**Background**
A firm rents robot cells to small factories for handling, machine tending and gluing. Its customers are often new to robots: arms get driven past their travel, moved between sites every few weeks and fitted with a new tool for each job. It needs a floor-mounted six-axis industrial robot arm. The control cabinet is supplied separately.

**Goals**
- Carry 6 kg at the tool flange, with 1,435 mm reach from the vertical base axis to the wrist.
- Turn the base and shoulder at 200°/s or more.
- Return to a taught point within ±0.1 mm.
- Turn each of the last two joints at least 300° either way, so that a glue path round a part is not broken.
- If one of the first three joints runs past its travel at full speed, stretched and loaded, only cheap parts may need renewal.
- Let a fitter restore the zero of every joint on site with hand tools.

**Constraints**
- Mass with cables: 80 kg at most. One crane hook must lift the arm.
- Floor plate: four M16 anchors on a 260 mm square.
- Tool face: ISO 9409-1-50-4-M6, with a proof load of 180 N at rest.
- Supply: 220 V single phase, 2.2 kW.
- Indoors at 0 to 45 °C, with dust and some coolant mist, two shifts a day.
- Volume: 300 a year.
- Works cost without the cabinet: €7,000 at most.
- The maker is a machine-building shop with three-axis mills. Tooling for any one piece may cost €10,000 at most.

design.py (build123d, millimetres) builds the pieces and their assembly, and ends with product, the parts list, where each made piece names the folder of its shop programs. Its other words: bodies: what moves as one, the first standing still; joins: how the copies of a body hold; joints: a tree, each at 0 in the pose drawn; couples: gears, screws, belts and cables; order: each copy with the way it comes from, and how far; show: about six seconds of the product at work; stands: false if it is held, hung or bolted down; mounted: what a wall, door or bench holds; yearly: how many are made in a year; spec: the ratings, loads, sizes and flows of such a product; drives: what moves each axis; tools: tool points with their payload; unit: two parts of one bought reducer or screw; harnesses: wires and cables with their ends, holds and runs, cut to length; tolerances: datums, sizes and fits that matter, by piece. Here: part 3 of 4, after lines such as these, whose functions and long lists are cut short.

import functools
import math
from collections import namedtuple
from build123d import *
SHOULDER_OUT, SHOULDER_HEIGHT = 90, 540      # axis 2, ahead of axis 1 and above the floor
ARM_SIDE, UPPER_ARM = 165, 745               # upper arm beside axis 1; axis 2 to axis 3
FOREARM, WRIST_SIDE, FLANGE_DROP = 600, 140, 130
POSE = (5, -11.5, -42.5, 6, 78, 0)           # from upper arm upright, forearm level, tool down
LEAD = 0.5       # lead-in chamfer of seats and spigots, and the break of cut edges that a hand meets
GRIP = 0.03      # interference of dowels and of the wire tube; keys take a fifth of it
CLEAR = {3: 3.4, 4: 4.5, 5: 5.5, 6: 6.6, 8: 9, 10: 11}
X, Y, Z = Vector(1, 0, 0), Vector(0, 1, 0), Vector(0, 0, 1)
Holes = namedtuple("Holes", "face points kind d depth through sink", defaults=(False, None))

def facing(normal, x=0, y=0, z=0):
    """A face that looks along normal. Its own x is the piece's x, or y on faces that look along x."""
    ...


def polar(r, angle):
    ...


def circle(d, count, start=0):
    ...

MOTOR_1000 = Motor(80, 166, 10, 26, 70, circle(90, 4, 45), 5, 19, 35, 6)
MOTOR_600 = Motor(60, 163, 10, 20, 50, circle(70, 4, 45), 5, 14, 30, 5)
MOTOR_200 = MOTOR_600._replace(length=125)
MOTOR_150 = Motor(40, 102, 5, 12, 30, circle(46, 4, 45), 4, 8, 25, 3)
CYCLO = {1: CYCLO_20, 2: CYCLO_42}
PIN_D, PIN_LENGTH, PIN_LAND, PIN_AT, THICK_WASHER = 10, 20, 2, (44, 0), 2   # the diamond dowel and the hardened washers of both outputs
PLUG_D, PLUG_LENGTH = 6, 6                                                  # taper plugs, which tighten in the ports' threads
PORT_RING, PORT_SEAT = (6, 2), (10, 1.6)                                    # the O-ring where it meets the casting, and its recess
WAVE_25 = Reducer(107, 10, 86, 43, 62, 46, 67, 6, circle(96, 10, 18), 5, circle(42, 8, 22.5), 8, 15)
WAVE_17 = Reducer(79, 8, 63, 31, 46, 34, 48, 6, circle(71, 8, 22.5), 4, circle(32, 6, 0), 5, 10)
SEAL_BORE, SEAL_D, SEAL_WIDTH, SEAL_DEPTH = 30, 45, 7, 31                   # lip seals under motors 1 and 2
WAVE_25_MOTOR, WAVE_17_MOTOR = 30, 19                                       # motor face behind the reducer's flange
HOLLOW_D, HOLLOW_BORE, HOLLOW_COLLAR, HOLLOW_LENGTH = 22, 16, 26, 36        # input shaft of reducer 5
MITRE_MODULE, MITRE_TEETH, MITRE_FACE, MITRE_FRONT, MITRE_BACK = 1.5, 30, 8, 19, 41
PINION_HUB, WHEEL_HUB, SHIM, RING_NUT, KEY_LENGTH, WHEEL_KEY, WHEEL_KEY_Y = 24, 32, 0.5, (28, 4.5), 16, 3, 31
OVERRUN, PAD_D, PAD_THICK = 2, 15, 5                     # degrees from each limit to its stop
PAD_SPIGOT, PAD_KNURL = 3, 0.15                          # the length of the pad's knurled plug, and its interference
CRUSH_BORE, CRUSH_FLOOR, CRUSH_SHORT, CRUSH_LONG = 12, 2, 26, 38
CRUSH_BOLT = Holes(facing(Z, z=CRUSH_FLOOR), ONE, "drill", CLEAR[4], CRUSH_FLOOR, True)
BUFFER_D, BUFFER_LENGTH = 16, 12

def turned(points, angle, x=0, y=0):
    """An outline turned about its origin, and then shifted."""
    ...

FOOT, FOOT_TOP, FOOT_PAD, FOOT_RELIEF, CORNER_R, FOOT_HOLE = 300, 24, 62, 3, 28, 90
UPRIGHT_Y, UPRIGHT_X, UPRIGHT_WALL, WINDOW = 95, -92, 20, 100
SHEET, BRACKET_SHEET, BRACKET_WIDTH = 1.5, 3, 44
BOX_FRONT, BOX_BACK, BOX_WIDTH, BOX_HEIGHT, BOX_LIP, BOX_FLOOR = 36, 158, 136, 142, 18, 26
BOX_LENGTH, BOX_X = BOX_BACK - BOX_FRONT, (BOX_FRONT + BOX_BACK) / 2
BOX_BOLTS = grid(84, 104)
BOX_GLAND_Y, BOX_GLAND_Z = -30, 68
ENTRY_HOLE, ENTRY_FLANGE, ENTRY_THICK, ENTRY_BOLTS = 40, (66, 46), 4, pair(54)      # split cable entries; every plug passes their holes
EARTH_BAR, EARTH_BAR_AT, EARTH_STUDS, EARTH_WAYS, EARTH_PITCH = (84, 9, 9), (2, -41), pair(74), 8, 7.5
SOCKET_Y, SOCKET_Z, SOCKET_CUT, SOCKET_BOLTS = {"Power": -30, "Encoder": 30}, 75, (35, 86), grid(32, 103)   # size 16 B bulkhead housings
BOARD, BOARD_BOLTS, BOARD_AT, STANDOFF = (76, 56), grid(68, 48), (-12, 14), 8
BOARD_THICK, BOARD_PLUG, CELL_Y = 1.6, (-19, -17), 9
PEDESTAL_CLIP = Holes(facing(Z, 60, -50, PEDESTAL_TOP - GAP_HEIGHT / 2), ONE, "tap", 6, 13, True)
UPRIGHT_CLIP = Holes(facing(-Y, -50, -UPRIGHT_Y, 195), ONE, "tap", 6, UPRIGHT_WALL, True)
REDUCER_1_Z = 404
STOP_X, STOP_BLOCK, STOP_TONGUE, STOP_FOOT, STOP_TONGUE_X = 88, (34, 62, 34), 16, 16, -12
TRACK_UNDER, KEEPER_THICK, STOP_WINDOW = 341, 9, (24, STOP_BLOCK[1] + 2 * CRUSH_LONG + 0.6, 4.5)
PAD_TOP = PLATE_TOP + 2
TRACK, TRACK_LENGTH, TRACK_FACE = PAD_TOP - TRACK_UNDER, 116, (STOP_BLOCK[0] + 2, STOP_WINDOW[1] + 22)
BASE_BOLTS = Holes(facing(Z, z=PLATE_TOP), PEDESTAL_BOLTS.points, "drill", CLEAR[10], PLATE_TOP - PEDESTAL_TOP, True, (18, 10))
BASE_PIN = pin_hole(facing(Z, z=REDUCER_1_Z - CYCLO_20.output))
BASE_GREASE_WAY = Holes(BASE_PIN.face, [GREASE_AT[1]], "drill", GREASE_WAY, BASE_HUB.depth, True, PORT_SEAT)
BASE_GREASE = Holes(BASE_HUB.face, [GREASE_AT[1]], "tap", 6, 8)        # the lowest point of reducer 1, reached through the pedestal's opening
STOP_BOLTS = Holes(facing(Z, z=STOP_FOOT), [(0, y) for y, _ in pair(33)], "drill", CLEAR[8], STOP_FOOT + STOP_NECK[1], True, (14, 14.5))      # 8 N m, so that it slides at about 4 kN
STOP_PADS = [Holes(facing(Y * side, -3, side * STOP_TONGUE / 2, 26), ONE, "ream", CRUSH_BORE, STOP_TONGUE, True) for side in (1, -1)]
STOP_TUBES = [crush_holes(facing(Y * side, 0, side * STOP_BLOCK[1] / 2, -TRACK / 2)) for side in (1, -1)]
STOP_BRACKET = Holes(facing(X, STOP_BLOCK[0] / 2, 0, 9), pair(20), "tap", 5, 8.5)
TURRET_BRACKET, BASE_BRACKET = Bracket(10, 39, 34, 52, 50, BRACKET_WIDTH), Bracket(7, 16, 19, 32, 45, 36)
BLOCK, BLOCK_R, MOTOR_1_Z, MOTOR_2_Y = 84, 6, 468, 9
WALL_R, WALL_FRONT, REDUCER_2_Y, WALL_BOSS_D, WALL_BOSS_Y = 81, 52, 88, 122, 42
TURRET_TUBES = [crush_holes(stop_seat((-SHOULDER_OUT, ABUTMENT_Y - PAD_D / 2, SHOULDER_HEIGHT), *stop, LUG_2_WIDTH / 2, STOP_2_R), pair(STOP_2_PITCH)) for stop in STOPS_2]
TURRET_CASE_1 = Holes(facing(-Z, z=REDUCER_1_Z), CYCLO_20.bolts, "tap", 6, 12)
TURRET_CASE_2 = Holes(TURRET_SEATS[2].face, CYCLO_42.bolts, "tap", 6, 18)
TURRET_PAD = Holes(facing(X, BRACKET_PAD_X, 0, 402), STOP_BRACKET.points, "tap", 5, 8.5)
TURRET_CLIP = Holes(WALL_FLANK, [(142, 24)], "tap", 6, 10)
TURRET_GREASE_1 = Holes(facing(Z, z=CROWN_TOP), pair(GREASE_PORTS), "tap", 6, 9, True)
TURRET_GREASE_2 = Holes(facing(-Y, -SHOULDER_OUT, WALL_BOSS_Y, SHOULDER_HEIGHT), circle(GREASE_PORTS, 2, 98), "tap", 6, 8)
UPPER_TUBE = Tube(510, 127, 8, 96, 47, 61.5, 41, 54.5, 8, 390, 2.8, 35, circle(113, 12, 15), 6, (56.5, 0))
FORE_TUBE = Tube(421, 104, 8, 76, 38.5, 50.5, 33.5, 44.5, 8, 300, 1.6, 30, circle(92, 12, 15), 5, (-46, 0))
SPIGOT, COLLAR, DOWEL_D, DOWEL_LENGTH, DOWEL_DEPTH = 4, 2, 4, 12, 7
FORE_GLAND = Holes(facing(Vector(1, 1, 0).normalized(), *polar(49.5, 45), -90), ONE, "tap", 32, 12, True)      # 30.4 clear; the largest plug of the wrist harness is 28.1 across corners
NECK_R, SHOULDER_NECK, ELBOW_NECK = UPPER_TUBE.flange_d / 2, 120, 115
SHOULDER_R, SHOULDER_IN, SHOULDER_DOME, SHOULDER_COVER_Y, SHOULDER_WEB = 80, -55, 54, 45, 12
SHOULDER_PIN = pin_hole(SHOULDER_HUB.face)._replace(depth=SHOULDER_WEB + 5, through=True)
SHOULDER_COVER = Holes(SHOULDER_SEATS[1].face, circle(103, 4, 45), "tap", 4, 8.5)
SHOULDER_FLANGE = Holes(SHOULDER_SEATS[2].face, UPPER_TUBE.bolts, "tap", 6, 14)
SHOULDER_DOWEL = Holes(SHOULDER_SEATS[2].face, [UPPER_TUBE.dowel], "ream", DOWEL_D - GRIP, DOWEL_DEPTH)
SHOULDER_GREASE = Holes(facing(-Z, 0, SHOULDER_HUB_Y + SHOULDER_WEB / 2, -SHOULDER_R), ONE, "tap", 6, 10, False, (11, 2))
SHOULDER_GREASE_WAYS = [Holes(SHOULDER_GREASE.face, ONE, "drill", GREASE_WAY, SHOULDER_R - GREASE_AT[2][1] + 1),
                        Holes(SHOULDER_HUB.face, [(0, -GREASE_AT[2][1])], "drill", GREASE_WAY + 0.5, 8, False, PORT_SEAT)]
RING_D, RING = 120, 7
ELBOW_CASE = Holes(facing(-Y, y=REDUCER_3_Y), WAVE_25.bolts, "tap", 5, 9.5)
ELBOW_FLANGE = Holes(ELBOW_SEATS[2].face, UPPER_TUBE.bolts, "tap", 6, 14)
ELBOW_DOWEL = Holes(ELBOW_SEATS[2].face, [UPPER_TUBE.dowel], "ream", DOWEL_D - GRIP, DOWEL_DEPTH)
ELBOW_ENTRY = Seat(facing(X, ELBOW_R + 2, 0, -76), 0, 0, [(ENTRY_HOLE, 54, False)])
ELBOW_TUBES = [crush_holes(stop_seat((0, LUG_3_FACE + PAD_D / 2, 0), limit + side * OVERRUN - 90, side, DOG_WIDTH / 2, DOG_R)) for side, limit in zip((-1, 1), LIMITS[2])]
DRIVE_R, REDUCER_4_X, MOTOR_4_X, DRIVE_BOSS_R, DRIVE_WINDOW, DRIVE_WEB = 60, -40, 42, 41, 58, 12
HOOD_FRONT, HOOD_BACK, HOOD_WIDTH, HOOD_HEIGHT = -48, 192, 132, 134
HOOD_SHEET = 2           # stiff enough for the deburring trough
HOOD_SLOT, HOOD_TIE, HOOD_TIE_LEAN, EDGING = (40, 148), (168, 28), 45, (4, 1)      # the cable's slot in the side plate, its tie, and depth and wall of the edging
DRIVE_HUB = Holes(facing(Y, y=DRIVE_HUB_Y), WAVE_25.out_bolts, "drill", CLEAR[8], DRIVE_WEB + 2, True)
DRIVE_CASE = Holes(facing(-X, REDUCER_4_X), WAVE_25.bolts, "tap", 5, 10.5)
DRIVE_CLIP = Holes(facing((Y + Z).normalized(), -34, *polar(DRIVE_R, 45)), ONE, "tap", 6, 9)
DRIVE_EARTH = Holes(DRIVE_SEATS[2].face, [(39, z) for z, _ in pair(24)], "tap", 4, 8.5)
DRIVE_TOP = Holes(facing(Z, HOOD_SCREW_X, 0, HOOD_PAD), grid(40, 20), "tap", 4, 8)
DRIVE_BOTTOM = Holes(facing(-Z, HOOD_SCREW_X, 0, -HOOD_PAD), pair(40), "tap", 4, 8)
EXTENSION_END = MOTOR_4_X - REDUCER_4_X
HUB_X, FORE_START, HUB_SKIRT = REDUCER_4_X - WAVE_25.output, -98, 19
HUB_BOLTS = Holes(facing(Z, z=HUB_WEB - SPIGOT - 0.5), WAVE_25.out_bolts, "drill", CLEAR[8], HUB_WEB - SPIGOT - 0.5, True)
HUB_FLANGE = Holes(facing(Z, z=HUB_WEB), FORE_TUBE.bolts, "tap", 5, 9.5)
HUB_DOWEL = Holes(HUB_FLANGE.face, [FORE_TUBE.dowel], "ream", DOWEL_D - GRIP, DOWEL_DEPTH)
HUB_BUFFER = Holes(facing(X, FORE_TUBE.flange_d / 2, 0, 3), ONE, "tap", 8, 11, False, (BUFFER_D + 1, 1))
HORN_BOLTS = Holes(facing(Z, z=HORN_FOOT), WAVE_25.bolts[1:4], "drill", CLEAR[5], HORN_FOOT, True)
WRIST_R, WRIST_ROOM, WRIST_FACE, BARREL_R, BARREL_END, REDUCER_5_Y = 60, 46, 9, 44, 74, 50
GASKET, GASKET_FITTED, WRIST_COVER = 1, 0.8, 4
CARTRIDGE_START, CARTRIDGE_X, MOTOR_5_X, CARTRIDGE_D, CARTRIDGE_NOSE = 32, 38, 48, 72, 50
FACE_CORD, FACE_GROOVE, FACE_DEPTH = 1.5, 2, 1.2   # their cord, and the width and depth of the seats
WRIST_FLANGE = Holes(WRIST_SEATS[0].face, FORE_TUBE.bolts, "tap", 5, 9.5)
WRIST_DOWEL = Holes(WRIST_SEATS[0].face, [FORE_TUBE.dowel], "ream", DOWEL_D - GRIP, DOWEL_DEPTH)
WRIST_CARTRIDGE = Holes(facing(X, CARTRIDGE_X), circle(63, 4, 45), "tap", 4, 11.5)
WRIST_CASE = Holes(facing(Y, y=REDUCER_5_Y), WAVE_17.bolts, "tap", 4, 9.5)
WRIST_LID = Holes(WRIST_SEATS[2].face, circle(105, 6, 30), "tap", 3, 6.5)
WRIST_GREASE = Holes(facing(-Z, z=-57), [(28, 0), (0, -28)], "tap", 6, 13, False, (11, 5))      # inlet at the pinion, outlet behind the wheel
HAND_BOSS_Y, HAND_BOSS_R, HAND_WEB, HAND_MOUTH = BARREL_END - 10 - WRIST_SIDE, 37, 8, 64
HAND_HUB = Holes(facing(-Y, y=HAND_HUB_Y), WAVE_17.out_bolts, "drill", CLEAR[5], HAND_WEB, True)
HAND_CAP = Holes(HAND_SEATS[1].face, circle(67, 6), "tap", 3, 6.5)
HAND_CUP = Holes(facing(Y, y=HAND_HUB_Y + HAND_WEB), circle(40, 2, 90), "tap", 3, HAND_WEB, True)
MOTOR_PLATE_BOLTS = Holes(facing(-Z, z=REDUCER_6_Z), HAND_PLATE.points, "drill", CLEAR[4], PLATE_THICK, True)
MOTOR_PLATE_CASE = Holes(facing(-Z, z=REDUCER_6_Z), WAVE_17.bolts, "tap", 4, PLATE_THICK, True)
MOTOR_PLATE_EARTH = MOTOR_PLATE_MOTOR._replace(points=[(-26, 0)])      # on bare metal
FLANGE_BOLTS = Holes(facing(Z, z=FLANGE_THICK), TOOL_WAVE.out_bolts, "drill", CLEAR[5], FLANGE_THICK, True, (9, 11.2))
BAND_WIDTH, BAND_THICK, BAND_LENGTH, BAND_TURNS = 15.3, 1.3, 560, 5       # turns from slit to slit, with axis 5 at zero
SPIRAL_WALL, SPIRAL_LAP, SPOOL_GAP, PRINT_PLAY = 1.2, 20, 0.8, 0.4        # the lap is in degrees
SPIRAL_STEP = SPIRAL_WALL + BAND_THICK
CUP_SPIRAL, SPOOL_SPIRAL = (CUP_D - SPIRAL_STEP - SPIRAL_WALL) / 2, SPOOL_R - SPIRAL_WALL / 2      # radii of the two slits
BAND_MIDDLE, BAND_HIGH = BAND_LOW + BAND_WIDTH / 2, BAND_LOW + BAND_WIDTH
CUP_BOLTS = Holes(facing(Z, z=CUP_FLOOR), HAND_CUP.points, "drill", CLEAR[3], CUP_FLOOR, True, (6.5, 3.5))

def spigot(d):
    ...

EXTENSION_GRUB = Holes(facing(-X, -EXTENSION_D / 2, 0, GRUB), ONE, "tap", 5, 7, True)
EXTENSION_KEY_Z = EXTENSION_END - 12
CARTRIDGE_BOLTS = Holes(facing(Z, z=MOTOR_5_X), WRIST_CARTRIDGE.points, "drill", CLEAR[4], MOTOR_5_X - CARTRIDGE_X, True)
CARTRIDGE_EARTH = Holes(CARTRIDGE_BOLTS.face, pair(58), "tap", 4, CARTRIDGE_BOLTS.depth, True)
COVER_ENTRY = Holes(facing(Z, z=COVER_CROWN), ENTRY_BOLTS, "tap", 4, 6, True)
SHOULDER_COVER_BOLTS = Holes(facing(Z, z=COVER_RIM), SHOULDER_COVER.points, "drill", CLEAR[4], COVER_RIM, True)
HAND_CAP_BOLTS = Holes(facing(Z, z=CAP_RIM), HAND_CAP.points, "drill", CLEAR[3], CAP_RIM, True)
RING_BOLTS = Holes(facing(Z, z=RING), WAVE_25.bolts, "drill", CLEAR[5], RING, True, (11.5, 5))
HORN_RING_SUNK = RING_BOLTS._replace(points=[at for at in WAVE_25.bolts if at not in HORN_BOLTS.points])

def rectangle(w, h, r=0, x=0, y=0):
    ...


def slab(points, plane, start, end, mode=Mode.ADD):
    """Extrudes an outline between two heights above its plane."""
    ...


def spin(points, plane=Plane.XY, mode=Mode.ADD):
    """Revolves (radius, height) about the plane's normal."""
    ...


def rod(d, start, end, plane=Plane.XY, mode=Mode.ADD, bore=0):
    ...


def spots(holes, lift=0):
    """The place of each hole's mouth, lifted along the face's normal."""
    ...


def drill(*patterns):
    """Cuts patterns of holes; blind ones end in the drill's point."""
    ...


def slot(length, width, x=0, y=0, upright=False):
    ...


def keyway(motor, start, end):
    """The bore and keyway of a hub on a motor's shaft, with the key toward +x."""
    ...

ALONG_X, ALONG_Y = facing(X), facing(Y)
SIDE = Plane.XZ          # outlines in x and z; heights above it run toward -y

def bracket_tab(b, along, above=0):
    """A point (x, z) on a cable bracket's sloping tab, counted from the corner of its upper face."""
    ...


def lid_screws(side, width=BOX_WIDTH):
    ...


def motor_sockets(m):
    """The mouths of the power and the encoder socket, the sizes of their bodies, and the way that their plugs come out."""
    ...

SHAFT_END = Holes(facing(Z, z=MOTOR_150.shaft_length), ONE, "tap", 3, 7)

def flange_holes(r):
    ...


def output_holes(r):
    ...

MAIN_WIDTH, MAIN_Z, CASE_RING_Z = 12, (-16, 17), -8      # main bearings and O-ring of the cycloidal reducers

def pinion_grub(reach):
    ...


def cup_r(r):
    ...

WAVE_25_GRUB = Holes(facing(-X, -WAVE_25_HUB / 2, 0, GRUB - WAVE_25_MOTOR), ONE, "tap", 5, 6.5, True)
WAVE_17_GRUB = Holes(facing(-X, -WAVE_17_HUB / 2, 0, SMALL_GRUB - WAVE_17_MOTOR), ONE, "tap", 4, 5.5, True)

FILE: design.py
def make_wave_generator(r, hub, length, motor, grub):
    """Its hub drives the cam through an Oldham coupling, which takes up the offset of the shaft; both are drawn as one"""
    with BuildPart() as part:
        spin([(0, -length), (hub / 2 - 0.01, -length, -LEAD), (hub / 2 - 0.01, 0), (cup_r(r) - 1.05, 0), (cup_r(r) - 1.05, r.flange), (0, r.flange)])
        keyway(motor, -length, r.flange)
        drill(grub)
    return part.part


WHEEL_KEY_AT = Pos(HOLLOW_D / 2 - 0.6 * WHEEL_KEY, 0, WHEEL_KEY_Y - REDUCER_5_Y)


def make_hollow_input():
    """The wave generator of reducer 5, with the shoulder, the key seat and the thread for the mitre wheel."""
    r, shoulder = WAVE_17, MITRE_BACK + SHIM - REDUCER_5_Y
    with BuildPart() as part:
        spin([(HOLLOW_BORE / 2, -HOLLOW_LENGTH), (HOLLOW_D / 2 - 0.005, -HOLLOW_LENGTH, -LEAD), (HOLLOW_D / 2 - 0.005, shoulder), (HOLLOW_COLLAR / 2, shoulder), (HOLLOW_COLLAR / 2, 0),
              (cup_r(r) - 1.05, 0), (cup_r(r) - 1.05, r.flange), (HOLLOW_BORE / 2, r.flange)])
        slab(slot(KEY_LENGTH, WHEEL_KEY, 0, WHEEL_KEY_AT.position.Z, True), Plane.YZ, WHEEL_KEY_AT.position.X, HOLLOW_D, Mode.SUBTRACT)
    return part.part


PINION_FLOOR = MOTOR_5_X - MOTOR_150.shaft_length - SHIM


def make_mitre_gear(hub, shaft, floor=0):
    """Straight teeth, 20 degrees; the apex of the pitch cone is the origin. The pinion's bore ends in a floor, which a screw draws onto the shaft's end."""
    m, r = MITRE_MODULE, MITRE_MODULE * MITRE_TEETH / 2
    cone, angle = r * math.sqrt(2), math.radians(20)
    toe, root = 1 - MITRE_FACE / cone, 1.25 * m / math.sqrt(2)

    def flank(height, side):
        pressure = math.acos(min(cone * math.cos(angle) / (cone + height), 1))
        half = (math.pi * m / 4 - 0.04) / cone + math.tan(angle) - angle - math.tan(pressure) + pressure
        return side * (cone + height) * math.sin(half), (cone + height) * math.cos(half) - cone

    def tooth_section(size):
        plane = Plane((r * size, 0, r * size), x_dir=-Y, z_dir=(1, 0, 1))
        left, right = ([plane.from_local_coords(Vector(flank(h, side)) * size) for h in (-1.5 * m, 0, m)] for side in (-1, 1))
        return Wire([Edge.make_three_point_arc(*left), Edge.make_line(left[2], right[2]), Edge.make_three_point_arc(*right[::-1]), Edge.make_line(right[0], left[0])])

    with BuildPart() as part:
        spin([(CLEAR[3] / 2, MITRE_FRONT), ((r - root) * toe - 1.5, MITRE_FRONT), ((r - root) * toe, (r + root) * toe), (r - root, r + root), (hub / 2, 2 * r - hub / 2),
              (hub / 2, MITRE_BACK, -LEAD), (CLEAR[3] / 2, MITRE_BACK)])
        with PolarLocations(0, MITRE_TEETH):
            add(Solid.make_loft([tooth_section(toe + 0.005), tooth_section(0.995)], ruled=True))
        keyway(MOTOR_150._replace(shaft=shaft), floor, MITRE_BACK)
    return part.part


# ---------------------------------------------------------------- standard parts
HEAD = {3: 5.5, 4: 7, 5: 8.5, 6: 10, 8: 13, 10: 16}
BUTTON = {3: 5.7, 4: 7.6, 5: 9.5, 8: 14}
GLAND_FLATS, GLAND_LENGTH, GLAND_THREAD, ENTRY_LENGTH, WASHER, LUG = 36, 22, 8, 16, 0.5, 1
TRUNK, ARM_BUNDLE, ELBOW_BUNDLE, WRIST_BUNDLE, MOTOR_BUNDLE = 28, 23.1, 20.2, 16.8, 13.4      # bores of the clamps, as closed on the sleeved bundles


def hexagon(flats):
    return circle(flats / math.cos(math.radians(30)), 6)


def make_screw(standard, d, length):
    with BuildPart() as part:
        if standard == "ISO4762":
            head, top, socket = [(d / 2, 0), (HEAD[d] / 2, 0), (HEAD[d] / 2, d, -0.1 * d)], d, 0.8 * d
        elif standard == "ISO7380":
            head, top, socket = [(d / 2, 0), (BUTTON[d] / 2, 0), (BUTTON[d] / 2, 0.16 * d, 0.2 * d), (0.4 * d, 0.55 * d)], 0.55 * d, 0.6 * d
        elif standard == "ISO10642":
            head, top, socket = [(d / 2, -0.62 * d), (1.12 * d, 0)], 0, 0.65 * d
        else:
            head, top, socket = [(d / 2, 0)], 0, 0.5 * d
        spin([(0, -length), (d / 2, -length, -min(0.12 * d, 0.6)), *head, (0, top)])
        slab(hexagon(socket), Plane.XY, top - 0.45 * d, top, Mode.SUBTRACT)
    return part.part


def make_sleeve(bore_d, d, length):
    with BuildPart() as part:
        spin([(bore_d / 2, 0), (d / 2, 0, -0.3), (d / 2, length, -0.3), (bore_d / 2, length)])
    return part.part


def make_diamond_pin():
    """A round shank, and a head that bears only on its two lands; they are set across the line to the axis."""
    r, neck = PIN_D / 2, PIN_LENGTH / 2 - LEAD
    with BuildPart() as part:
        spin([(0, 0), (r, 0, -LEAD), (r, neck), (spigot(PIN_D), neck), (spigot(PIN_D), PIN_LENGTH, -1), (0, PIN_LENGTH)])
        for angle in (0, 180):
            slab(turned([(PIN_LAND / 2, r), (r - 1, 0), (PIN_LAND / 2, -r), (PIN_D, -r), (PIN_D, r)], angle), Plane.XY, neck, PIN_LENGTH, Mode.SUBTRACT)
    return part.part


def make_nut(d, flats, height):
    with BuildPart() as part:
        slab(hexagon(flats), Plane.XY, 0, height)
        rod(d, 0, height, mode=Mode.SUBTRACT)
    return part.part


def make_toothed_washer():
    with BuildPart() as part:
        slab([polar(4 if k % 4 < 2 else 3, 360 * k / 32) for k in range(32)], Plane.XY, 0, WASHER)
        rod(4.3, 0, WASHER, mode=Mode.SUBTRACT)
    return part.part


def make_clinch_nut():
    with BuildPart() as part:
        spin([(2, -0.9), (2.7, -0.9), (2.7, 0), (3.95, 0), (3.95, 2), (2, 2)])
    return part.part


def make_o_ring(bore_d, cord):
    with BuildPart() as part:
        Torus((bore_d + cord) / 2, cord / 2)
    return part.part


def make_lip_seal(bore_d, d, width):
    r, lip, u = d / 2 + 0.1, bore_d / 2, width / 7
    with BuildPart() as part:
        spin([(lip + u, 0), (r, 0), (r, width, -LEAD), (r - 1.5 * u, width), (r - 1.5 * u, 1.5 * u), (lip + 2.5 * u, 1.5 * u), (lip + 2.5 * u, 6 * u), (lip + u, 6 * u), (lip, 5 * u), (lip, 4.5 * u)])
    return part.part


def make_key(size):
    with BuildPart() as part:
        slab(slot(KEY_LENGTH, size + GRIP / 5, upright=True), Plane.YZ, 0, size)
    return part.part


def make_ring_nut():
    d, thick = RING_NUT
    with BuildPart() as part:
        rod(d, 0, thick, bore=HOLLOW_D)
        for x, y in circle(d, 4):
            slab(rectangle(3, 3, 0, x, y), Plane.XY, 0, thick, Mode.SUBTRACT)
    return part.part


def make_shim(bore_d, d):
    with BuildPart() as part:
        rod(d, 0, SHIM, bore=bore_d)
    return part.part


def make_stop_pad():
    with BuildPart() as part:
        spin([(0, -PAD_SPIGOT), ((CRUSH_BORE + PAD_KNURL) / 2, -PAD_SPIGOT, -0.3), ((CRUSH_BORE + PAD_KNURL) / 2, 0), (PAD_D / 2, 0), (PAD_D / 2, PAD_THICK, 1), (0, PAD_THICK)])
    return part.part


# Glands and entries are split: their two halves close round a finished harness. Each pair is drawn as one
def make_gland():
    d, flats = FORE_GLAND.d, GLAND_FLATS
    with BuildPart() as part:
        spin([(0, -GLAND_THREAD), (d / 2, -GLAND_THREAD, -LEAD), (d / 2, 6), (flats / 2 - 0.2, 6), (flats / 2 - 0.2, GLAND_LENGTH, 3), (0, GLAND_LENGTH)])
        slab(hexagon(flats), Plane.XY, 0, 3.5)
        slab(hexagon(flats), Plane.XY, 6, 15)
        rod(WRIST_BUNDLE, -GLAND_THREAD, GLAND_LENGTH, mode=Mode.SUBTRACT)
    return part.part


ENTRY_HOLES = Holes(facing(Z, z=ENTRY_THICK), ENTRY_BOLTS, "drill", CLEAR[4], ENTRY_THICK, True)
ELBOW_WAYS = [(-7, ELBOW_BUNDLE), (11, MOTOR_BUNDLE)]


def entry_flange():
    slab(slot(*ENTRY_FLANGE), Plane.XY, 0, ENTRY_THICK)
    drill(ENTRY_HOLES)


def make_entry(*ways):
    with BuildPart() as part:
        entry_flange()
        spin([(0, -3), (ENTRY_HOLE / 2 - 0.2, -3, -LEAD), (ENTRY_HOLE / 2 - 0.2, 0), (ENTRY_HOLE / 2 + 1, 0), (ENTRY_HOLE / 2 + 1, ENTRY_LENGTH, 3), (0, ENTRY_LENGTH)])
        for x, bore_d in ways:
            rod(bore_d, -3, ENTRY_LENGTH, facing(Z, x), Mode.SUBTRACT)
    return part.part


HOOD_REACH, HOOD_RISE, HOOD_GRIP = 62, 17, 14        # the angled entry: the end of its nozzle, the height of its bore, the length that clamps


def make_angled_entry():
    with BuildPart() as part:
        entry_flange()
        slab([(-21, 1), (HOOD_REACH, 1), (HOOD_REACH, 2 * HOOD_RISE - 1), (-21, 2 * HOOD_RISE - 1, 28)], Plane.YZ, -HOOD_RISE, HOOD_RISE)
        slab([(-18, 0), (19, 0), (19, 3), (HOOD_REACH - HOOD_GRIP, 3), (HOOD_REACH - HOOD_GRIP, 2 * HOOD_RISE - 4), (-18, 2 * HOOD_RISE - 4, 25)],
             Plane.YZ, 3 - HOOD_RISE, HOOD_RISE - 3, Mode.SUBTRACT)
        rod(ARM_BUNDLE, 0, HOOD_REACH, facing(Y, z=HOOD_RISE), Mode.SUBTRACT)
    return part.part


CLIP_STUD = 8


def clip_rise(bore_d):
    return bore_d / 2 + 5


def make_cable_clip(bore_d):
    with BuildPart() as part:
        rod(bore_d + 7, -7, 7, facing(X, z=clip_rise(bore_d)))
        slab(hexagon(10), Plane.XY, 0, clip_rise(bore_d))
        rod(6, -CLIP_STUD, 0)
        rod(bore_d, -8, 8, facing(X, z=clip_rise(bore_d)), Mode.SUBTRACT)
    return part.part


EARTH_X = [EARTH_PITCH * (k - (EARTH_WAYS - 1) / 2) for k in range(EARTH_WAYS)]


def make_earth_bar():
    """Each way has its own clamping screw."""
    length, width, height = EARTH_BAR
    with BuildPart() as part:
        slab(rectangle(length, width), Plane.XY, 0, height)
        for x in EARTH_X:
            rod(5.5, height, height + 3, facing(Z, x))
        drill(Holes(facing(Z, z=height), EARTH_STUDS, "drill", CLEAR[4], height, True), Holes(facing(Y, 0, width / 2, height / 2), [(x, 0) for x in EARTH_X], "drill", 4, 7))
    return part.part


INSERT_BACK = 12


def make_base_socket():
    """Bulkhead housing of size 16 B, with its locking lever."""
    with BuildPart() as part:
        slab(rectangle(43, 114, 4), Plane.XY, 0, 4)
        slab(rectangle(43, 93, 4), Plane.XY, 4, 28)
        slab(rectangle(49, 20, 2), Plane.XY, 10, 22)
        slab(rectangle(34, 78), Plane.XY, 0, 28, Mode.SUBTRACT)
        drill(Holes(facing(Z, z=4), SOCKET_BOLTS, "drill", CLEAR[4], 4, True))
    return part.part


def make_socket_insert():
    with BuildPart() as part:
        slab(rectangle(34, 78), Plane.XY, -INSERT_BACK, 24)
        slab(rectangle(30, 72), Plane.XY, 12, 24, Mode.SUBTRACT)
    return part.part


# ---------------------------------------------------------------- where everything stands, in the order of assembly
TURRET = Rot(0, 0, POSE[0])
SHOULDER = TURRET * Pos(-SHOULDER_OUT, ARM_SIDE, SHOULDER_HEIGHT) * Rot(0, POSE[1], 0)
ELBOW = SHOULDER * Pos(0, 0, UPPER_ARM)
DRIVE = ELBOW * Pos(0, -ARM_SIDE, 0) * Rot(0, POSE[2], 0)
FORE = DRIVE * Rot(POSE[3], 0, 0)
WRIST = FORE * Pos(-FOREARM, 0, 0)
HAND = WRIST * Pos(0, WRIST_SIDE, 0) * Rot(0, POSE[4], 0)
BASE, BOX, FLIP, HALF_TURN = Pos(), Pos(BOX_X, 0, BOX_FLOOR), Rot(180, 0, 0), Rot(0, 0, 180)
REACH = {1: MOTOR_1_Z - REDUCER_1_Z, 2: REDUCER_2_Y - MOTOR_2_Y}
REDUCER = {1: TURRET * TURRET_CASE_1.face.location, 2: TURRET * TURRET_CASE_2.face.location, 3: ELBOW * ELBOW_CASE.face.location,
           4: DRIVE * DRIVE_CASE.face.location, 5: WRIST * WRIST_CASE.face.location, 6: HAND * MOTOR_PLATE_CASE.face.location}
OUTPUT = {k: REDUCER[k] * Rot(0, 0, way * POSE[k - 1]) for k, way in zip(REDUCER, (1, 1, -1, -1, 1, -1))}
CARTRIDGE = WRIST * ALONG_X.location
ROTOR = {1: REDUCER[1] * Pos(0, 0, -REACH[1]) * Rot(0, 0, -90), 2: REDUCER[2] * Pos(0, 0, -REACH[2]), 3: REDUCER[3] * Pos(0, 0, -WAVE_25_MOTOR) * HALF_TURN,
         4: REDUCER[4] * Pos(0, 0, -EXTENSION_END), 5: CARTRIDGE * Pos(0, 0, MOTOR_5_X) * FLIP, 6: REDUCER[6] * Pos(0, 0, -WAVE_17_MOTOR) * HALF_TURN}
STATOR = {k: ROTOR[k] * Rot(0, 0, angle) for k, angle in zip(ROTOR, (0, -90, 90, 90, 0, 0))}
MOTORS = {1: ("1 kW", MOTOR_1000), 2: ("1 kW", MOTOR_1000), 3: ("600 W", MOTOR_600), 4: ("200 W", MOTOR_200), 5: ("150 W", MOTOR_150), 6: ("150 W", MOTOR_150)}
MOTOR_COPY = {k: f"{MOTORS[k][0]}-{1 + (k in (2, 6))}" for k in MOTORS}
UPPER_TUBE_AT = SHOULDER * Pos(0, 0, SHOULDER_NECK + UPPER_TUBE.length / 2)
FORE_TUBE_AT = FORE * facing(-X, FORE_START - FORE_TUBE.length / 2).location
SOCKET_AT = {name: BOX * facing(X, BOX_LENGTH / 2, y, SOCKET_Z).location for name, y in SOCKET_Y.items()}
EARTH_AT = BOX * Pos(*EARTH_BAR_AT, SHEET + WASHER)
COVER_AT, CAP_AT, LID_AT = SHOULDER * SHOULDER_COVER.face.location, HAND * HAND_CAP.face.location, WRIST * WRIST_LID.face.location
CUP_AT = HAND * HAND_CUP.face.location
SPOOL_AT = CUP_AT * Rot(0, 0, -POSE[4])
ENTRY_AT = {"Base": BOX * facing(-X, -BOX_LENGTH / 2, BOX_GLAND_Y, BOX_GLAND_Z).location, "Shoulder": COVER_AT * COVER_ENTRY.face.location, "Elbow": ELBOW * ELBOW_ENTRY.face.location}
GLAND_AT, HOOD_SIDE_AT = FORE_TUBE_AT * spots(FORE_GLAND)[0], DRIVE * SIDE.offset(-HOOD_WIDTH / 2).location
CLIP_AT = [spots(UPRIGHT_CLIP, -UPRIGHT_WALL)[0] * FLIP * Rot(0, 0, 90), spots(PEDESTAL_CLIP, -PEDESTAL_CLIP.depth)[0] * FLIP, TURRET * spots(TURRET_CLIP)[0] * Rot(0, 0, 90),
           DRIVE * spots(DRIVE_CLIP)[0]]

PLACES, BODIES, JOINS, STANDARD = {}, {"base": []}, [], {}
SCREW_NAMES = {"ISO4762": "Cap screw", "ISO7380": "Button screw", "ISO10642": "Countersunk screw", "ISO4026": "Set screw"}


def point(frame, *at):
    return [round(v, 3) for v in (frame * Pos(*at or (0, 0, 0))).position]


def way(frame, along=Z):
    return [round(v, 6) for v in (frame * Pos(Vector(along).normalized())).position - frame.position]


def copies(piece, body, *places):
    """Books copies of a piece on a body, and gives their names."""
    known = PLACES.setdefault(piece, [])
    names = [f"{piece}-{len(known) + k + 1}" for k in range(len(places))]
    known += places
    BODIES.setdefault(body, []).extend(names)
    return names


def put(names, frame=None, along=Z, travel=40, pressed_in=None):
    JOINS.extend([name, pressed_in, "press"] for name in names if pressed_in)
    return {"put": names, "from": way(frame, along), "travel": travel} if frame else {"put": names}


def group(name, steps, frame, along, travel):
    return [{"group": name, "steps": steps}, put(["@" + name], frame, along, travel)]


def screws(body, frame, holes, d, length, lift, standard="ISO4762", piece=None):
    """Screws in a pattern of holes, their heads lift above its face; with a negative length they come from the other side."""
    piece = piece or f"{SCREW_NAMES[standard]} M{d}x{abs(length)}" + " with thread lock" * (standard == "ISO4026" or (standard, d) == ("ISO7380", 5))
    STANDARD[piece] = f"{standard} M{d}x{abs(length)}"
    places = [frame * at * (FLIP if length < 0 else Pos()) for at in spots(holes, lift)]
    return put(copies(piece, body, *places), places[0], Z, abs(length) + 1)


def side_screws(body, frame, holes, length, lift):
    """Screws that come in from the side, one by one, under a tube's belly or the turret's wall."""
    face = frame * holes.face.location
    return [{"put": screws(body, frame, holes._replace(points=[at]), holes.d, length, lift)["put"],
             "path": [[(length + 1 - min(lift, 0)) * v for v in way(face)], [90 * v for v in way(face, at)]]} for at in holes.points]


def set_screw(body, frame, holes, shaft_r, travel=12):
    return screws(body, frame, holes, holes.d, holes.d, shaft_r + holes.d + holes.face.origin.X, "ISO4026") | {"travel": travel}


def motor(k, body):
    size = MOTORS[k][0]
    return copies(f"Servo motor {size}", body, STATOR[k]) + copies(f"Motor rotor {size}", f"rotor {k}", ROTOR[k])


def motor_screws(k, body):
    m = MOTORS[k][1]
    return screws(body, STATOR[k], Holes(Plane.XY, m.bolts, "drill", 0, 0), m.screw, -12 if m is MOTOR_150 else -20, -m.flange)


def cycloid(k, output_body):
    """A cycloidal reducer with its O-ring, screwed to the turret."""
    at = REDUCER[k]
    unit = (copies(f"Cycloid case {k}", "turret", at) + copies(f"Cycloid main bearing {k}", "turret", *[at * Pos(0, 0, z) for z in MAIN_Z])
            + copies(f"Cycloid carrier {k}", output_body, OUTPUT[k]) + copies(f"Axis {k} pinion", f"rotor {k}", ROTOR[k] * Pos(0, 0, REACH[k])))
    ring = copies(f"Reducer O-ring {k}", "turret", at * Pos(0, 0, CASE_RING_Z))
    return [*group(f"reducer {k}", [put(unit), put(ring, at, -Z, 12)], at, Z, 90), screws("turret", at, flange_holes(CYCLO[k]), 6, 30, 0)]


def output_screws(k, body, travel):
    """Eight M10 on hardened washers, tightened to 33 kN each, through the web that lies on a cycloidal reducer's output."""
    holes = output_holes(CYCLO[k])
    washers = copies("Hardened washer", body, *[OUTPUT[k] * at for at in spots(holes, SHOULDER_WEB)])
    return [put(washers, OUTPUT[k], Z, travel), screws(body, OUTPUT[k], holes, 10, 30, SHOULDER_WEB + THICK_WASHER) | {"travel": travel}]


def large_motor(k):
    return [put(copies("Lip seal", "turret", ROTOR[k] * Pos(0, 0, SEAL_DEPTH - SEAL_WIDTH)), ROTOR[k], -Z, 40, "Turret-1"), put(motor(k, "turret"), ROTOR[k], -Z, 45),
            motor_screws(k, "turret"), set_screw(f"rotor {k}", ROTOR[k] * Pos(0, 0, REACH[k]), pinion_grub(REACH[k]), spigot(MOTOR_1000.shaft), 40)]


def strain_wave(size, k, body, output_body, input_body, input_at):
    return (copies(f"Circular spline {size}", body, REDUCER[k]) + copies(f"Cross roller bearing {size}", body, REDUCER[k])
            + copies(f"Flexspline {size}", output_body, OUTPUT[k]) + copies(f"Wave generator {size}", input_body, input_at))


def stop_pad(body, at, host):
    return put(copies("Stop pad", body, at), at, Z, PAD_SPIGOT + 4, host)

def crush_tubes(body, frame, patterns, piece="Short crush tube"):
    """Each is screwed on through its floor, and a pad is pressed into the mouth of each short one."""
    steps = []
    for at in [frame * at for holes in patterns for at in spots(holes)]:
        tube = copies(piece, body, at)
        steps += [put(tube, at, Z, 5), screws(body, at, CRUSH_BOLT, 4, 8, 0, "ISO7380") | {"travel": CRUSH_LONG + 8}]
        if piece == "Short crush tube":
            steps.append(stop_pad(body, at * Pos(0, 0, CRUSH_SHORT), *tube))
    return steps


def port_ring(body, frame, holes):
    at = frame * spots(holes, -PORT_SEAT[1] / 2)[0]
    return put(copies("Port O-ring", body, at), at, Z, 8)


def grease_plugs(body, frame, holes):
    places = [frame * at for at in spots(holes, -holes.sink[1] if holes.sink else 0)]
    return put(copies("Grease plug", body, *places), places[0], Z, PLUG_LENGTH + 1)


def dowel(body, frame, holes, host, piece="Dowel pin"):
    depth = PIN_LENGTH / 2 + 0.5 * holes.through if holes.d > DOWEL_D else DOWEL_DEPTH
    at = frame * spots(holes, -depth)[0]
    return put(copies(piece, body, at), at, Z, depth + 3, host)


def entry(name, body, *onward):
    """A split cable entry with its screws; onward is the way out from between other pieces."""
    at = ENTRY_AT[name]
    return [{"put": names, "path": [[30 * v for v in way(at)], *onward]}
            for names in (copies(f"{name} cable entry", body, at), screws(body, at, ENTRY_HOLES, 4, 10, 0, "ISO7380")["put"])]


def earth_screws(body, frame, holes, travel=9):
    """Each holds one ring lug on a toothed washer."""
    return [put(copies("Toothed lock washer", body, *[frame * at for at in spots(holes)]), frame, holes.face.z_dir, travel),
            screws(body, frame, holes, 4, 8, WASHER + LUG, piece="Earth screw") | {"travel": travel}]


STOP_AT = Pos(STOP_X, 0, PAD_TOP)
HUB_AT, FLANGE_AT, HORN_AT = OUTPUT[4] * Pos(0, 0, WAVE_25.output), OUTPUT[6] * Pos(0, 0, WAVE_17.output), REDUCER[4] * Pos(0, 0, WAVE_25.flange + RING)
WHEEL_AT = WRIST * ALONG_Y.location * Rot(0, 0, 180 / MITRE_TEETH)
INPUT_AT, BUFFER_AT = WHEEL_AT * Pos(0, 0, REDUCER_5_Y), HUB_AT * spots(HUB_BUFFER, -HUB_BUFFER.sink[1])[0]
BOARD_HOLES = Holes(facing(Z, *BOARD_AT), BOARD_BOLTS, "drill", 3.2, 0)
SOCKET_HOLES, STUD_HOLES = Holes(Plane.XY, SOCKET_BOLTS, "drill", CLEAR[4], 0), Holes(Plane.XY, EARTH_STUDS, "drill", CLEAR[4], 0)
ORDER = [
    put(copies("Pedestal", "base", BASE)),
    *group("connector box", [
        put(copies("Connector box", "base", BOX)),
        put(copies("Standoff", "base", *[BOX * at for at in spots(BOARD_HOLES)]), BOX, -Z, 10, "Connector box-1"),
        put(copies("Clinch nut", "base", *[socket * at * FLIP for socket in SOCKET_AT.values() for at in spots(SOCKET_HOLES, -SHEET)]), BOX, -X, 5, "Connector box-1"),
        put(copies("Clinch nut", "base", *[ENTRY_AT["Base"] * at * FLIP for at in spots(ENTRY_HOLES, -ENTRY_THICK - SHEET)]), BOX, X, 5, "Connector box-1"),
        *[put(copies("Clinch nut", "base", *[BOX * at * FLIP for at in spots(lid_screws(side), -2 * SHEET)]), BOX, -side * Y, 3, "Connector box-1") for side in (-1, 1)],
        put(copies("Earth stud", "base", *[EARTH_AT * at for at in spots(STUD_HOLES, -SHEET - WASHER)]), BOX, -Z, 20, "Connector box-1"),
        put(copies("Toothed lock washer", "base", *[EARTH_AT * at for at in spots(STUD_HOLES, -WASHER)]), BOX, Z, 20),          # on spots that are masked from the paint
        put(copies("Earth bar", "base", EARTH_AT), BOX, Z, 20),
        put(copies("Earth nut", "base", *[EARTH_AT * at for at in spots(STUD_HOLES, EARTH_BAR[2])]), BOX, Z, 10),
        *[step for name, at in SOCKET_AT.items() for step in (
            put(copies(f"{name} socket", "base", at) + copies(f"{name} insert", "base", at), BOX, X, 15), screws("base", at, SOCKET_HOLES, 4, 8, 4, "ISO7380"))]], BOX, X, 150),
    screws("base", BOX, Holes(Plane.XY, BOX_BOLTS, "drill", 0, 0), 5, 10, SHEET, "ISO7380") | {"travel": 160},
    put(copies("Battery board", "base", BOX * Pos(*BOARD_AT, STANDOFF)), BOX, Z, 140),
    screws("base", BOX, BOARD_HOLES, 3, 8, STANDOFF + BOARD_THICK, "ISO7380") | {"travel": 160},
    *[put(copies("Trunk clip", "base", at), at, Z, 10) for at in CLIP_AT[:2]],
    *group("swing", [
        put(copies("Turret", "turret", TURRET)),
        *cycloid(1, "base"),
        *group("base plate", [
            put(copies("Base plate", "base", BASE)), dowel("base", BASE, BASE_PIN, "Base plate-1", "Output dowel"),
            port_ring("base", BASE, BASE_GREASE_WAY), grease_plugs("base", BASE, BASE_GREASE),
            *group("stop", [put(copies("Stop block", "base", STOP_AT)), *crush_tubes("base", STOP_AT, STOP_TUBES, "Long crush tube")], BASE, Z, 30),
            put(copies("Stop keeper", "base", STOP_AT * Pos(0, 0, -TRACK - KEEPER_THICK)), BASE, -Z, 10), screws("base", STOP_AT, STOP_BOLTS, 8, 25, -STOP_BOLTS.sink[1]),
            *[stop_pad("base", STOP_AT * spots(holes)[0], "Stop block-1") for holes in STOP_PADS],
            put(copies("Base bracket", "base", STOP_AT * Pos(STOP_BRACKET.face.origin)), BASE, X, 30),
            screws("base", STOP_AT, STOP_BRACKET, 5, 10, BRACKET_SHEET, "ISO7380")], BASE, -Z, 40),
        *output_screws(1, "base", 45)], BASE, Z, 20),
    *side_screws("base", BASE, BASE_BOLTS._replace(d=10), 25, -BASE_BOLTS.sink[1]),         # the turret is swung aside for the key
    *cycloid(2, "upper arm"),
    *[grease_plugs("turret", TURRET, ports) for ports in (TURRET_GREASE_1, TURRET_GREASE_2)], *crush_tubes("turret", TURRET, TURRET_TUBES),
    *large_motor(1), *large_motor(2),
    put(copies("Turret bracket", "turret", TURRET * Pos(TURRET_PAD.face.origin)), TURRET, X, 20),
    screws("turret", TURRET, TURRET_PAD, 5, 10, BRACKET_SHEET, "ISO7380"),
    put(copies("Turret clip", "turret", CLIP_AT[2]), CLIP_AT[2], Z, 10),
    # upper arm
    *group("shoulder", [put(copies("Shoulder housing", "upper arm", SHOULDER)),
                        port_ring("upper arm", SHOULDER, SHOULDER_GREASE_WAYS[1]), grease_plugs("upper arm", SHOULDER, SHOULDER_GREASE),
                        dowel("upper arm", SHOULDER, SHOULDER_PIN, "Shoulder housing-1", "Output dowel"),
                        dowel("upper arm", SHOULDER, SHOULDER_DOWEL, "Shoulder housing-1")], SHOULDER, Y, 40),
    *output_screws(2, "upper arm", 120),
    *group("shoulder cover", [put(copies("Shoulder cover", "upper arm", COVER_AT)), put(copies("Cover O-ring", "upper arm", COVER_AT * Pos(0, 0, -3)), COVER_AT, -Z, 6)], COVER_AT, Z, 25),
    screws("upper arm", COVER_AT, SHOULDER_COVER_BOLTS, 4, 10, 0, "ISO7380"),
    put(copies("Upper arm tube", "upper arm", UPPER_TUBE_AT), SHOULDER, Z, 20),
    *side_screws("upper arm", SHOULDER, SHOULDER_FLANGE, 20, UPPER_TUBE.flange),
    *group("elbow", [put(copies("Elbow housing", "upper arm", ELBOW)), dowel("upper arm", ELBOW, ELBOW_DOWEL, "Elbow housing-1"), *crush_tubes("upper arm", ELBOW, ELBOW_TUBES)], ELBOW, Z, 20),
    *side_screws("upper arm", ELBOW, ELBOW_FLANGE, 20, UPPER_TUBE.flange),
    put(strain_wave("25", 3, "upper arm", "elbow", "rotor 3", REDUCER[3] * HALF_TURN), REDUCER[3], Z, 80),
    put(copies("Reducer ring", "upper arm", REDUCER[3] * Pos(0, 0, WAVE_25.flange)), REDUCER[3], Z, 45),
    screws("upper arm", REDUCER[3], flange_holes(WAVE_25), 5, 20, RING - RING_BOLTS.sink[1]),
    put(motor(3, "upper arm"), ROTOR[3], -Z, 90), motor_screws(3, "upper arm"),
    set_screw("rotor 3", REDUCER[3] * HALF_TURN, WAVE_25_GRUB, spigot(MOTOR_600.shaft), 60),
    # forearm
    put(copies("Drive housing", "elbow", DRIVE), DRIVE, -Y, 20), put(copies("Elbow clip", "elbow", CLIP_AT[3]), CLIP_AT[3], Z, 10),
    screws("elbow", DRIVE, DRIVE_HUB, 8, -25, -DRIVE_WEB) | {"travel": 175},
    *group("reducer 4", [
        put(strain_wave("25", 4, "elbow", "forearm", "rotor 4", REDUCER[4])),
        *group("extension", [put(copies("Extension shaft", "rotor 4", ROTOR[4])),
                             put(copies("Parallel key", "rotor 4", ROTOR[4] * Pos(4, 0, EXTENSION_KEY_Z)), ROTOR[4], X, 10, "Extension shaft-1")], ROTOR[4], -Z, 30),
        set_screw("rotor 4", REDUCER[4], WAVE_25_GRUB, spigot(MOTOR_200.shaft))], REDUCER[4], Z, 100),
    put(copies("Horn ring", "elbow", REDUCER[4] * Pos(0, 0, WAVE_25.flange)), REDUCER[4], Z, 45),
    screws("elbow", REDUCER[4], flange_holes(WAVE_25)._replace(points=HORN_RING_SUNK.points), 5, 20, RING - RING_BOLTS.sink[1]),
    put(copies("Stop horn", "elbow", HORN_AT), HORN_AT, Y, 20), screws("elbow", HORN_AT, HORN_BOLTS, 5, 30, 0),
    put(motor(4, "elbow"), ROTOR[4], -Z, 40), motor_screws(4, "elbow"), set_screw("rotor 4", ROTOR[4], EXTENSION_GRUB, spigot(MOTOR_200.shaft)),
    *group("hub", [put(copies("Forearm hub", "forearm", HUB_AT)), dowel("forearm", HUB_AT, HUB_DOWEL, "Forearm hub-1"), put(copies("Stop buffer", "forearm", BUFFER_AT), BUFFER_AT, Z, 5),
                   screws("forearm", HUB_AT, HUB_BUFFER, 8, 20, BUFFER_LENGTH - HUB_BUFFER.sink[1], "ISO7380")], HUB_AT, Z, 40),
    screws("forearm", HUB_AT, HUB_BOLTS, 8, 20, 0),
    put(copies("Forearm tube", "forearm", FORE_TUBE_AT), HUB_AT, Z, 20), *side_screws("forearm", HUB_AT, HUB_FLANGE, 16, FORE_TUBE.flange),
    # wrist; its harness is plugged on the bench, and its tail is drawn out of the forearm tube's side as the wrist is offered up
    *group("wrist", [
        put(copies("Wrist housing", "forearm", WRIST)), dowel("forearm", WRIST, WRIST_DOWEL, "Wrist housing-1"),
        put(copies("Wire tube", "forearm", WRIST * ALONG_Y.location), WRIST, Y, 80, "Wrist housing-1"),
        put(copies("Reducer O-ring 5", "forearm", REDUCER[5] * Pos(0, 0, -FACE_DEPTH / 2)), WRIST, Y, 52),
        *group("reducer 5", [
            put(strain_wave("17 hollow", 5, "forearm", "hand", "wrist input", INPUT_AT)),
            put(copies("Wheel shim", "wrist input", WHEEL_AT * Pos(0, 0, MITRE_BACK)), WHEEL_AT, -Z, 35),
            put(copies("Wheel key", "wrist input", INPUT_AT * WHEEL_KEY_AT), WHEEL_AT, X, 5, "Wave generator 17 hollow-1"),
            put(copies("Mitre wheel", "wrist input", WHEEL_AT), WHEEL_AT, -Z, 35),
            put(copies("Ring nut", "wrist input", WHEEL_AT * Pos(0, 0, MITRE_FRONT) * FLIP), WHEEL_AT, -Z, 10)], REDUCER[5], Z, 90),
        screws("forearm", REDUCER[5], flange_holes(WAVE_17), 4, 16, 0),
        put(copies("Tube seal", "hand", OUTPUT[5] * Pos(0, 0, WAVE_17.output) * FLIP), WRIST, Y, 22, "Flexspline 17 hollow-1"),
        *group("cartridge", [
            put(copies("Pinion cartridge", "forearm", CARTRIDGE)), put(copies("Cartridge O-ring", "forearm", CARTRIDGE * Pos(0, 0, CARTRIDGE_X - 3)), CARTRIDGE, -Z, 6),
            put(copies("Motor O-ring", "forearm", CARTRIDGE * Pos(0, 0, MOTOR_5_X - FACE_DEPTH / 2)), CARTRIDGE, Z, 6),
            put(motor(5, "forearm"), ROTOR[5], -Z, 30), motor_screws(5, "forearm"),
            put(copies("Pinion shim", "rotor 5", CARTRIDGE * Pos(0, 0, PINION_FLOOR)), CARTRIDGE, -Z, 5), put(copies("Mitre pinion", "rotor 5", CARTRIDGE), CARTRIDGE, -Z, 30),
            screws("rotor 5", ROTOR[5], SHAFT_END, 3, 10, PINION_FLOOR + SHIM - MITRE_FRONT)], CARTRIDGE, Z, 80),
        screws("forearm", WRIST, WRIST_CARTRIDGE, 4, 20, CARTRIDGE_BOLTS.depth),
        *earth_screws("forearm", CARTRIDGE, CARTRIDGE_EARTH),
        grease_plugs("forearm", WRIST, WRIST_GREASE),
        put(copies("Hand housing", "hand", HAND), HAND, Y, 55), screws("hand", HAND, HAND_HUB, 5, -16, -HAND_WEB) | {"travel": 110},
        put(copies("Lead cup", "hand", CUP_AT), CUP_AT, Z, 95), screws("hand", CUP_AT, CUP_BOLTS, 3, 10, -CUP_BOLTS.sink[1]) | {"travel": 110},
        # the band is wound on the spool outside the hand, and the leads are drawn back through the tube as the spool goes in, with axis 5 at zero
        put(copies("Lead spool", "forearm", SPOOL_AT), SPOOL_AT, Z, 100, "Wire tube-1")], WRIST, -X, 120),
    *side_screws("forearm", WRIST, WRIST_FLANGE, 16, FORE_TUBE.flange),
    put(copies("Forearm gland", "forearm", GLAND_AT), GLAND_AT, Z, 15),
    *group("axis 6", [
        put(copies("Motor plate", "hand", HAND)),
        put(strain_wave("17", 6, "hand", "flange", "rotor 6", REDUCER[6] * HALF_TURN), REDUCER[6], Z, 20), screws("hand", REDUCER[6], flange_holes(WAVE_17), 4, 16, 0),
        put(motor(6, "hand"), ROTOR[6], -Z, 30), motor_screws(6, "hand"),
        set_screw("rotor 6", REDUCER[6] * HALF_TURN, WAVE_17_GRUB, spigot(MOTOR_150.shaft), 35),
        *earth_screws("hand", HAND, MOTOR_PLATE_EARTH)], HAND, -Z, 120),
    screws("hand", HAND, MOTOR_PLATE_BOLTS, 4, 16, 0),
    put(copies("Tool flange", "flange", FLANGE_AT), FLANGE_AT, Z, 10), screws("flange", FLANGE_AT, FLANGE_BOLTS, 5, 12, -FLANGE_BOLTS.sink[1]),
    # the main harness is drawn in here with its plugs on; the split entries close round it, and the covers follow
    *entry("Base", "base", [0, -BOX_GLAND_Y, 0], [-FOOT / 2, 0, 0]), *entry("Shoulder", "upper arm"), *entry("Elbow", "upper arm"), *earth_screws("elbow", DRIVE, DRIVE_EARTH),
    put(copies("Wrist gasket", "forearm", LID_AT), LID_AT, Z, 10), put(copies("Wrist cover", "forearm", LID_AT * Pos(0, 0, GASKET_FITTED)), LID_AT, Z, 10),
    screws("forearm", WRIST, WRIST_LID, 3, 10, GASKET_FITTED + WRIST_COVER - 0.09, "ISO10642"),
    *group("hand cap", [put(copies("Hand cap", "hand", CAP_AT)), put(copies("Cap O-ring", "hand", CAP_AT * Pos(0, 0, -3)), CAP_AT, -Z, 6)], CAP_AT, Z, 15),
    screws("hand", CAP_AT, HAND_CAP_BOLTS, 3, 8, 0, "ISO7380"),
    *group("motor box", [put(copies("Motor box", "elbow", DRIVE)), put(copies("Motor box side", "elbow", HOOD_SIDE_AT), DRIVE, Y, 10),
                         put(copies("Edging", "elbow", HOOD_SIDE_AT), DRIVE, -X, 200, "Motor box side-1")], DRIVE, X, 230),
    *[screws("elbow", DRIVE, holes, 4, 8, HOOD_SHEET, "ISO7380") for holes in (DRIVE_TOP, DRIVE_BOTTOM)],
    {"put": copies("Connector lid", "base", BOX), "path": [[0, 0, 46], [160, 0, 0]]},
    *[screws("base", BOX, lid_screws(side), 4, 8, 0, "ISO7380") for side in (-1, 1)],
]
JOINS.append(["Motor box side-1", "Motor box-1", "weld"])        # TIG, ground flush

# ---------------------------------------------------------------- wiring
# The cabinet is left out. It holds the breaker, the fuses and the two-channel stop, which ramps the drives down, cuts them and drops the brakes.
#   220 V three-phase   servo drive k to motor k, power pins 5k-4 to 5k-2: 5.6, 5.6, 3.5, 1.6, 1.3 and 1.3 A, three times that for a second
#   24 V                brake relay k to brake k, power pins 5k-1 and 5k: 0.4 A each
#   earth               the power socket's earth terminal to the bar in the box; from there a core to each motor, and a 2.5 mm2 bond to elbow and wrist;
#                       four fine wires, 0.85 mm2 together, carry it on across axis 5 to a screw of its own in the hand
#   5 V and data        servo drive k to encoder k, encoder pins 5k-4 to 5k-1: 0.15 A each on a pair of 0.34 mm2, which loses 0.13 V to the hand; the screen is on pin 5k
#   3.6 V               the cell on the battery board to all encoders: 0.2 mA
# The earth terminal is listed as pin 32, and each screen as a seventh core
# The main harness ends at motors 1 to 4 and at two plug pairs in the motor box; the wrist harness goes on from there to motor 5 and the hand's leads.
AMPS = {1: 5.6, 2: 5.6, 3: 3.5, 4: 1.6, 5: 1.3, 6: 1.3}
POWER_CABLE, ENCODER_CABLE, SUPPLY_PAIR = {"kind": "6x0.75 robot cable"}, {"kind": "2x2x0.14 + 2x0.34 screened robot cable", "d": 5.2}, "0.34 mm2"
BOND, FINE_WIRE, DATA_LEAD = "2.5 mm2 flex green-yellow", "AWG24 PTFE flex 600 V", {"kind": "1x2x0.05 screened PTFE robot cable", "d": 1.3}
HERE = (0, 0, 0)


def power_cores(k):
    return [(f"U{k}", "red", AMPS[k]), (f"V{k}", "white", AMPS[k]), (f"W{k}", "black", AMPS[k]), (f"BRAKE{k}+", "orange", 0.4), (f"BRAKE{k}-", "blue", 0.4), ("PE", "green-yellow", 0)]


def encoder_cores(k):
    """Three twisted pairs and the screen's drain wire."""
    return [(f"ENC{k}_5V", f"red {SUPPLY_PAIR}", 0.15), (f"ENC{k}_0V", f"black {SUPPLY_PAIR}", 0.15), (f"ENC{k}_SD+", "blue", 0.02), (f"ENC{k}_SD-", "white", 0.02), (f"SCREEN{k}", "clear", 0),
            ("VBAT", "brown", 0.001), ("GND", "grey", 0.001)]


def cable(kind, cores, start, end, first=0, last=0):
    """Its cores take the pins after first at the start, and those after last at the end."""
    return {**kind, "from": start, "to": end, "cores": [[net, str(first + pin), str(last + pin), colour, amps] for pin, (net, colour, amps) in enumerate(cores, 1)]}


def hold(frame, at, along, **by):
    return {**by, "at": point(frame, *at), "along": way(frame, along)}


def plug(frame, at, out, row, by, **more):
    return {"by": by, "at": point(frame, *at), "out": way(frame, out), "row": way(frame, row), **more}


def clip(k, copy, bore_d, along=X):
    return hold(CLIP_AT[k], (0, 0, clip_rise(bore_d)), along, by=copy)


def in_entry(name, at, along):
    return hold(ENTRY_AT[name], at, along, by=f"{name} cable entry-1", after=f"{name} cable entry-1")


def on_tab(frame, bracket, y, along):
    x, z = bracket_tab(bracket, along, TRUNK / 2 + 0.5)
    return frame * Pos(x, y, z) * Rot(0, bracket.slope, 0)


def motor_plugs(k):
    mouths, _, out = motor_sockets(MOTORS[k][1])
    kinds = ("Micro-Fit 2x3", "DF11 2x4") if k > 4 else ("M17 7", "M12 8")
    return {f"{name}{k}": plug(STATOR[k], mouth, out, X, kind, on=f"Servo motor {MOTOR_COPY[k]}") for name, kind, mouth in zip(("power", "encoder"), kinds, mouths)}


def lug(k, out, **more):
    return plug(PLACES["Earth screw"][k - 1], (0, 0, -LUG), out, Z, "ring M4", on=f"Earth screw-{k}", **more)


def plug_pairs(frame, k, pairs, out, row, other=None, **more):
    """One side of the plug pairs that are strapped to motor k."""
    return {name: plug(frame, at, out, row, kind, on=f"Servo motor {MOTOR_COPY[k]}", **({"mates": f"{other}.{name}"} if other else {}), **more) for name, (kind, at) in pairs.items()}


def box_wires(k):
    """Behind their stripped jackets, the cores of motor k go to the sockets, the earth bar and the battery board."""
    pins = range(5 * k - 4, 5 * k + 1)
    ends = {"power": [*[f"power socket.{pin}" for pin in pins], f"earth bar.{k}"], "encoder": [*[f"encoder socket.{pin}" for pin in pins], f"battery.{2 * k - 1}", f"battery.{2 * k}"]}
    return [[net, f"{name} strip.{len(cores) * (k - 1) + pin}", end, colour if "mm2" in colour else f"{size} {colour}", amps]
            for name, cores, size in (("power", power_cores(k), "0.75 mm2"), ("encoder", encoder_cores(k), "0.14 mm2"))
            for pin, ((net, colour, amps), end) in enumerate(zip(cores, ends[name]), 1)]


def fine_wires(cores, start, end, pins):
    return [[net, f"{start}.{pin}", f"{end}.{pin}", f"{FINE_WIRE} {colour.split()[0]}", amps] for pin, (net, colour, amps) in enumerate(cores, 1) if pin in pins]


def in_slit(frame, r, copy):
    return hold(frame * Rot(0, 0, -SPIRAL_LAP / 2), (r, 0, BAND_MIDDLE), Y, by=copy, row=way(frame), after="Lead spool-1")


def band_turns(step=45):
    """The band's spiral, from the mouth of the spool's slit to that of the cup's."""
    sweep = 360 * BAND_TURNS + POSE[4] - SPIRAL_LAP
    first, last = SPOOL_SPIRAL + SPIRAL_STEP, CUP_SPIRAL - SPIRAL_STEP
    return [point(SPOOL_AT, *polar(first + (last - first) * angle / sweep, angle), BAND_MIDDLE) for angle in range(60, sweep - 30, step)]


def sleeved(*via):
    return {"via": list(via), "cover": "grey sleeve"}


FORKS = {1: (97, 105), 2: (66, 80), 3: (81, 80)}        # from the last breakout to the two plugs
KINDS = {"power": (POWER_CABLE, power_cores), "encoder": (ENCODER_CABLE, encoder_cores)}
ELBOW_PAIRS = {"elbow power": ("Mini-Fit 2x6", (125, -12, -36)), "elbow encoder": ("Micro-Fit 2x7", (125, -15, 35))}
WRIST_PAIRS = {"wrist power": ("Micro-Fit 2x3", (135, -8, 24)), "wrist encoder": ("Micro-Fit 2x4", (135, 8, 24))}
MAIN = {
    "name": "Main", "after": "Tool flange-1",
    "ends": {
        **{f"{name.lower()} socket": plug(SOCKET_AT[name], (0, 0, -INSERT_BACK), -Z, Y, f"heavy-duty {pins}", on=f"{name} socket-1", drawn=f"{name} insert-1", amps=amps, fitted_in_place=True)
           for name, pins, amps in (("Power", 32, 16), ("Encoder", 40, 10))},
        "battery": {"board": "Battery board-1", "ref": "J1"},
        "earth bar": plug(EARTH_AT, (0, EARTH_BAR[1] / 2, EARTH_BAR[2] / 2), Y, X, "ferrule", on="Earth bar-1", pitch=EARTH_PITCH),
        "power strip": hold(BOX, (-18, BOX_GLAND_Y, BOX_GLAND_Z), X, by="strip"), "encoder strip": hold(BOX, (-14, 2, BOX_GLAND_Z + 6), (0.5, 1, 0), by="strip"),
        **{name: end for k in (1, 2, 3, 4) for name, end in motor_plugs(k).items()},
        **plug_pairs(DRIVE, 4, ELBOW_PAIRS, -X, Y), "elbow earth": lug(4, -Y)},

    # A hold with no entry, clip or tie is a taped breakout, which only the bundle keeps in its place
    "holds": {
        "box": hold(BOX, (-46, BOX_GLAND_Y, BOX_GLAND_Z), -X),
        "base entry": in_entry("Base", (0, 0, 6), Z),
        "upright": clip(0, "Trunk clip-1", TRUNK, -X), "top plate": clip(1, "Trunk clip-2", TRUNK),
        "base tie": hold(on_tab(STOP_AT * Pos(STOP_BRACKET.face.origin), BASE_BRACKET, 11, BASE_BRACKET.tab - 3), HERE, Y, tie="Base bracket-1"),
        "turret tie": hold(on_tab(TURRET * Pos(TURRET_PAD.face.origin), TURRET_BRACKET, 0, TURRET_BRACKET.tab - 10), HERE, -X, tie="Turret bracket-1"),
        "turret": hold(TURRET, (163, 0, 446), (-1, 0, 1.1), body="turret"),
        "fork1": hold(TURRET, (135, 0, 545), Z, body="turret"),
        "fork2": hold(TURRET, (70, -135, 535), (-1, -0.3, 0.1), body="turret"),
        "wall": clip(2, "Turret clip-1", ARM_BUNDLE),
        "shoulder": in_entry("Shoulder", (0, HOOD_REACH - HOOD_GRIP / 2, HOOD_RISE), -Y),
        "elbow": hold(ELBOW, (-8, 0, -175), Z, body="upper arm"),
        "elbow entry": in_entry("Elbow", (ELBOW_WAYS[0][0], 0, 6), Z), "motor entry": in_entry("Elbow", (ELBOW_WAYS[1][0], 0, 6), Z),
        "fork3": hold(ELBOW, (128, 105, -18), (0, 1, 0.4), body="upper arm"),
        "rear tie": hold(DRIVE, (HOOD_TIE[0], (HOOD_WIDTH + ELBOW_BUNDLE) / 2 + 0.5, HOOD_TIE[1]), -X.rotate(Axis.Y, -HOOD_TIE_LEAN), tie="Motor box side-1", after="@motor box"),
        "fork4": hold(DRIVE, (92, 49, 0), -X, body="elbow")},
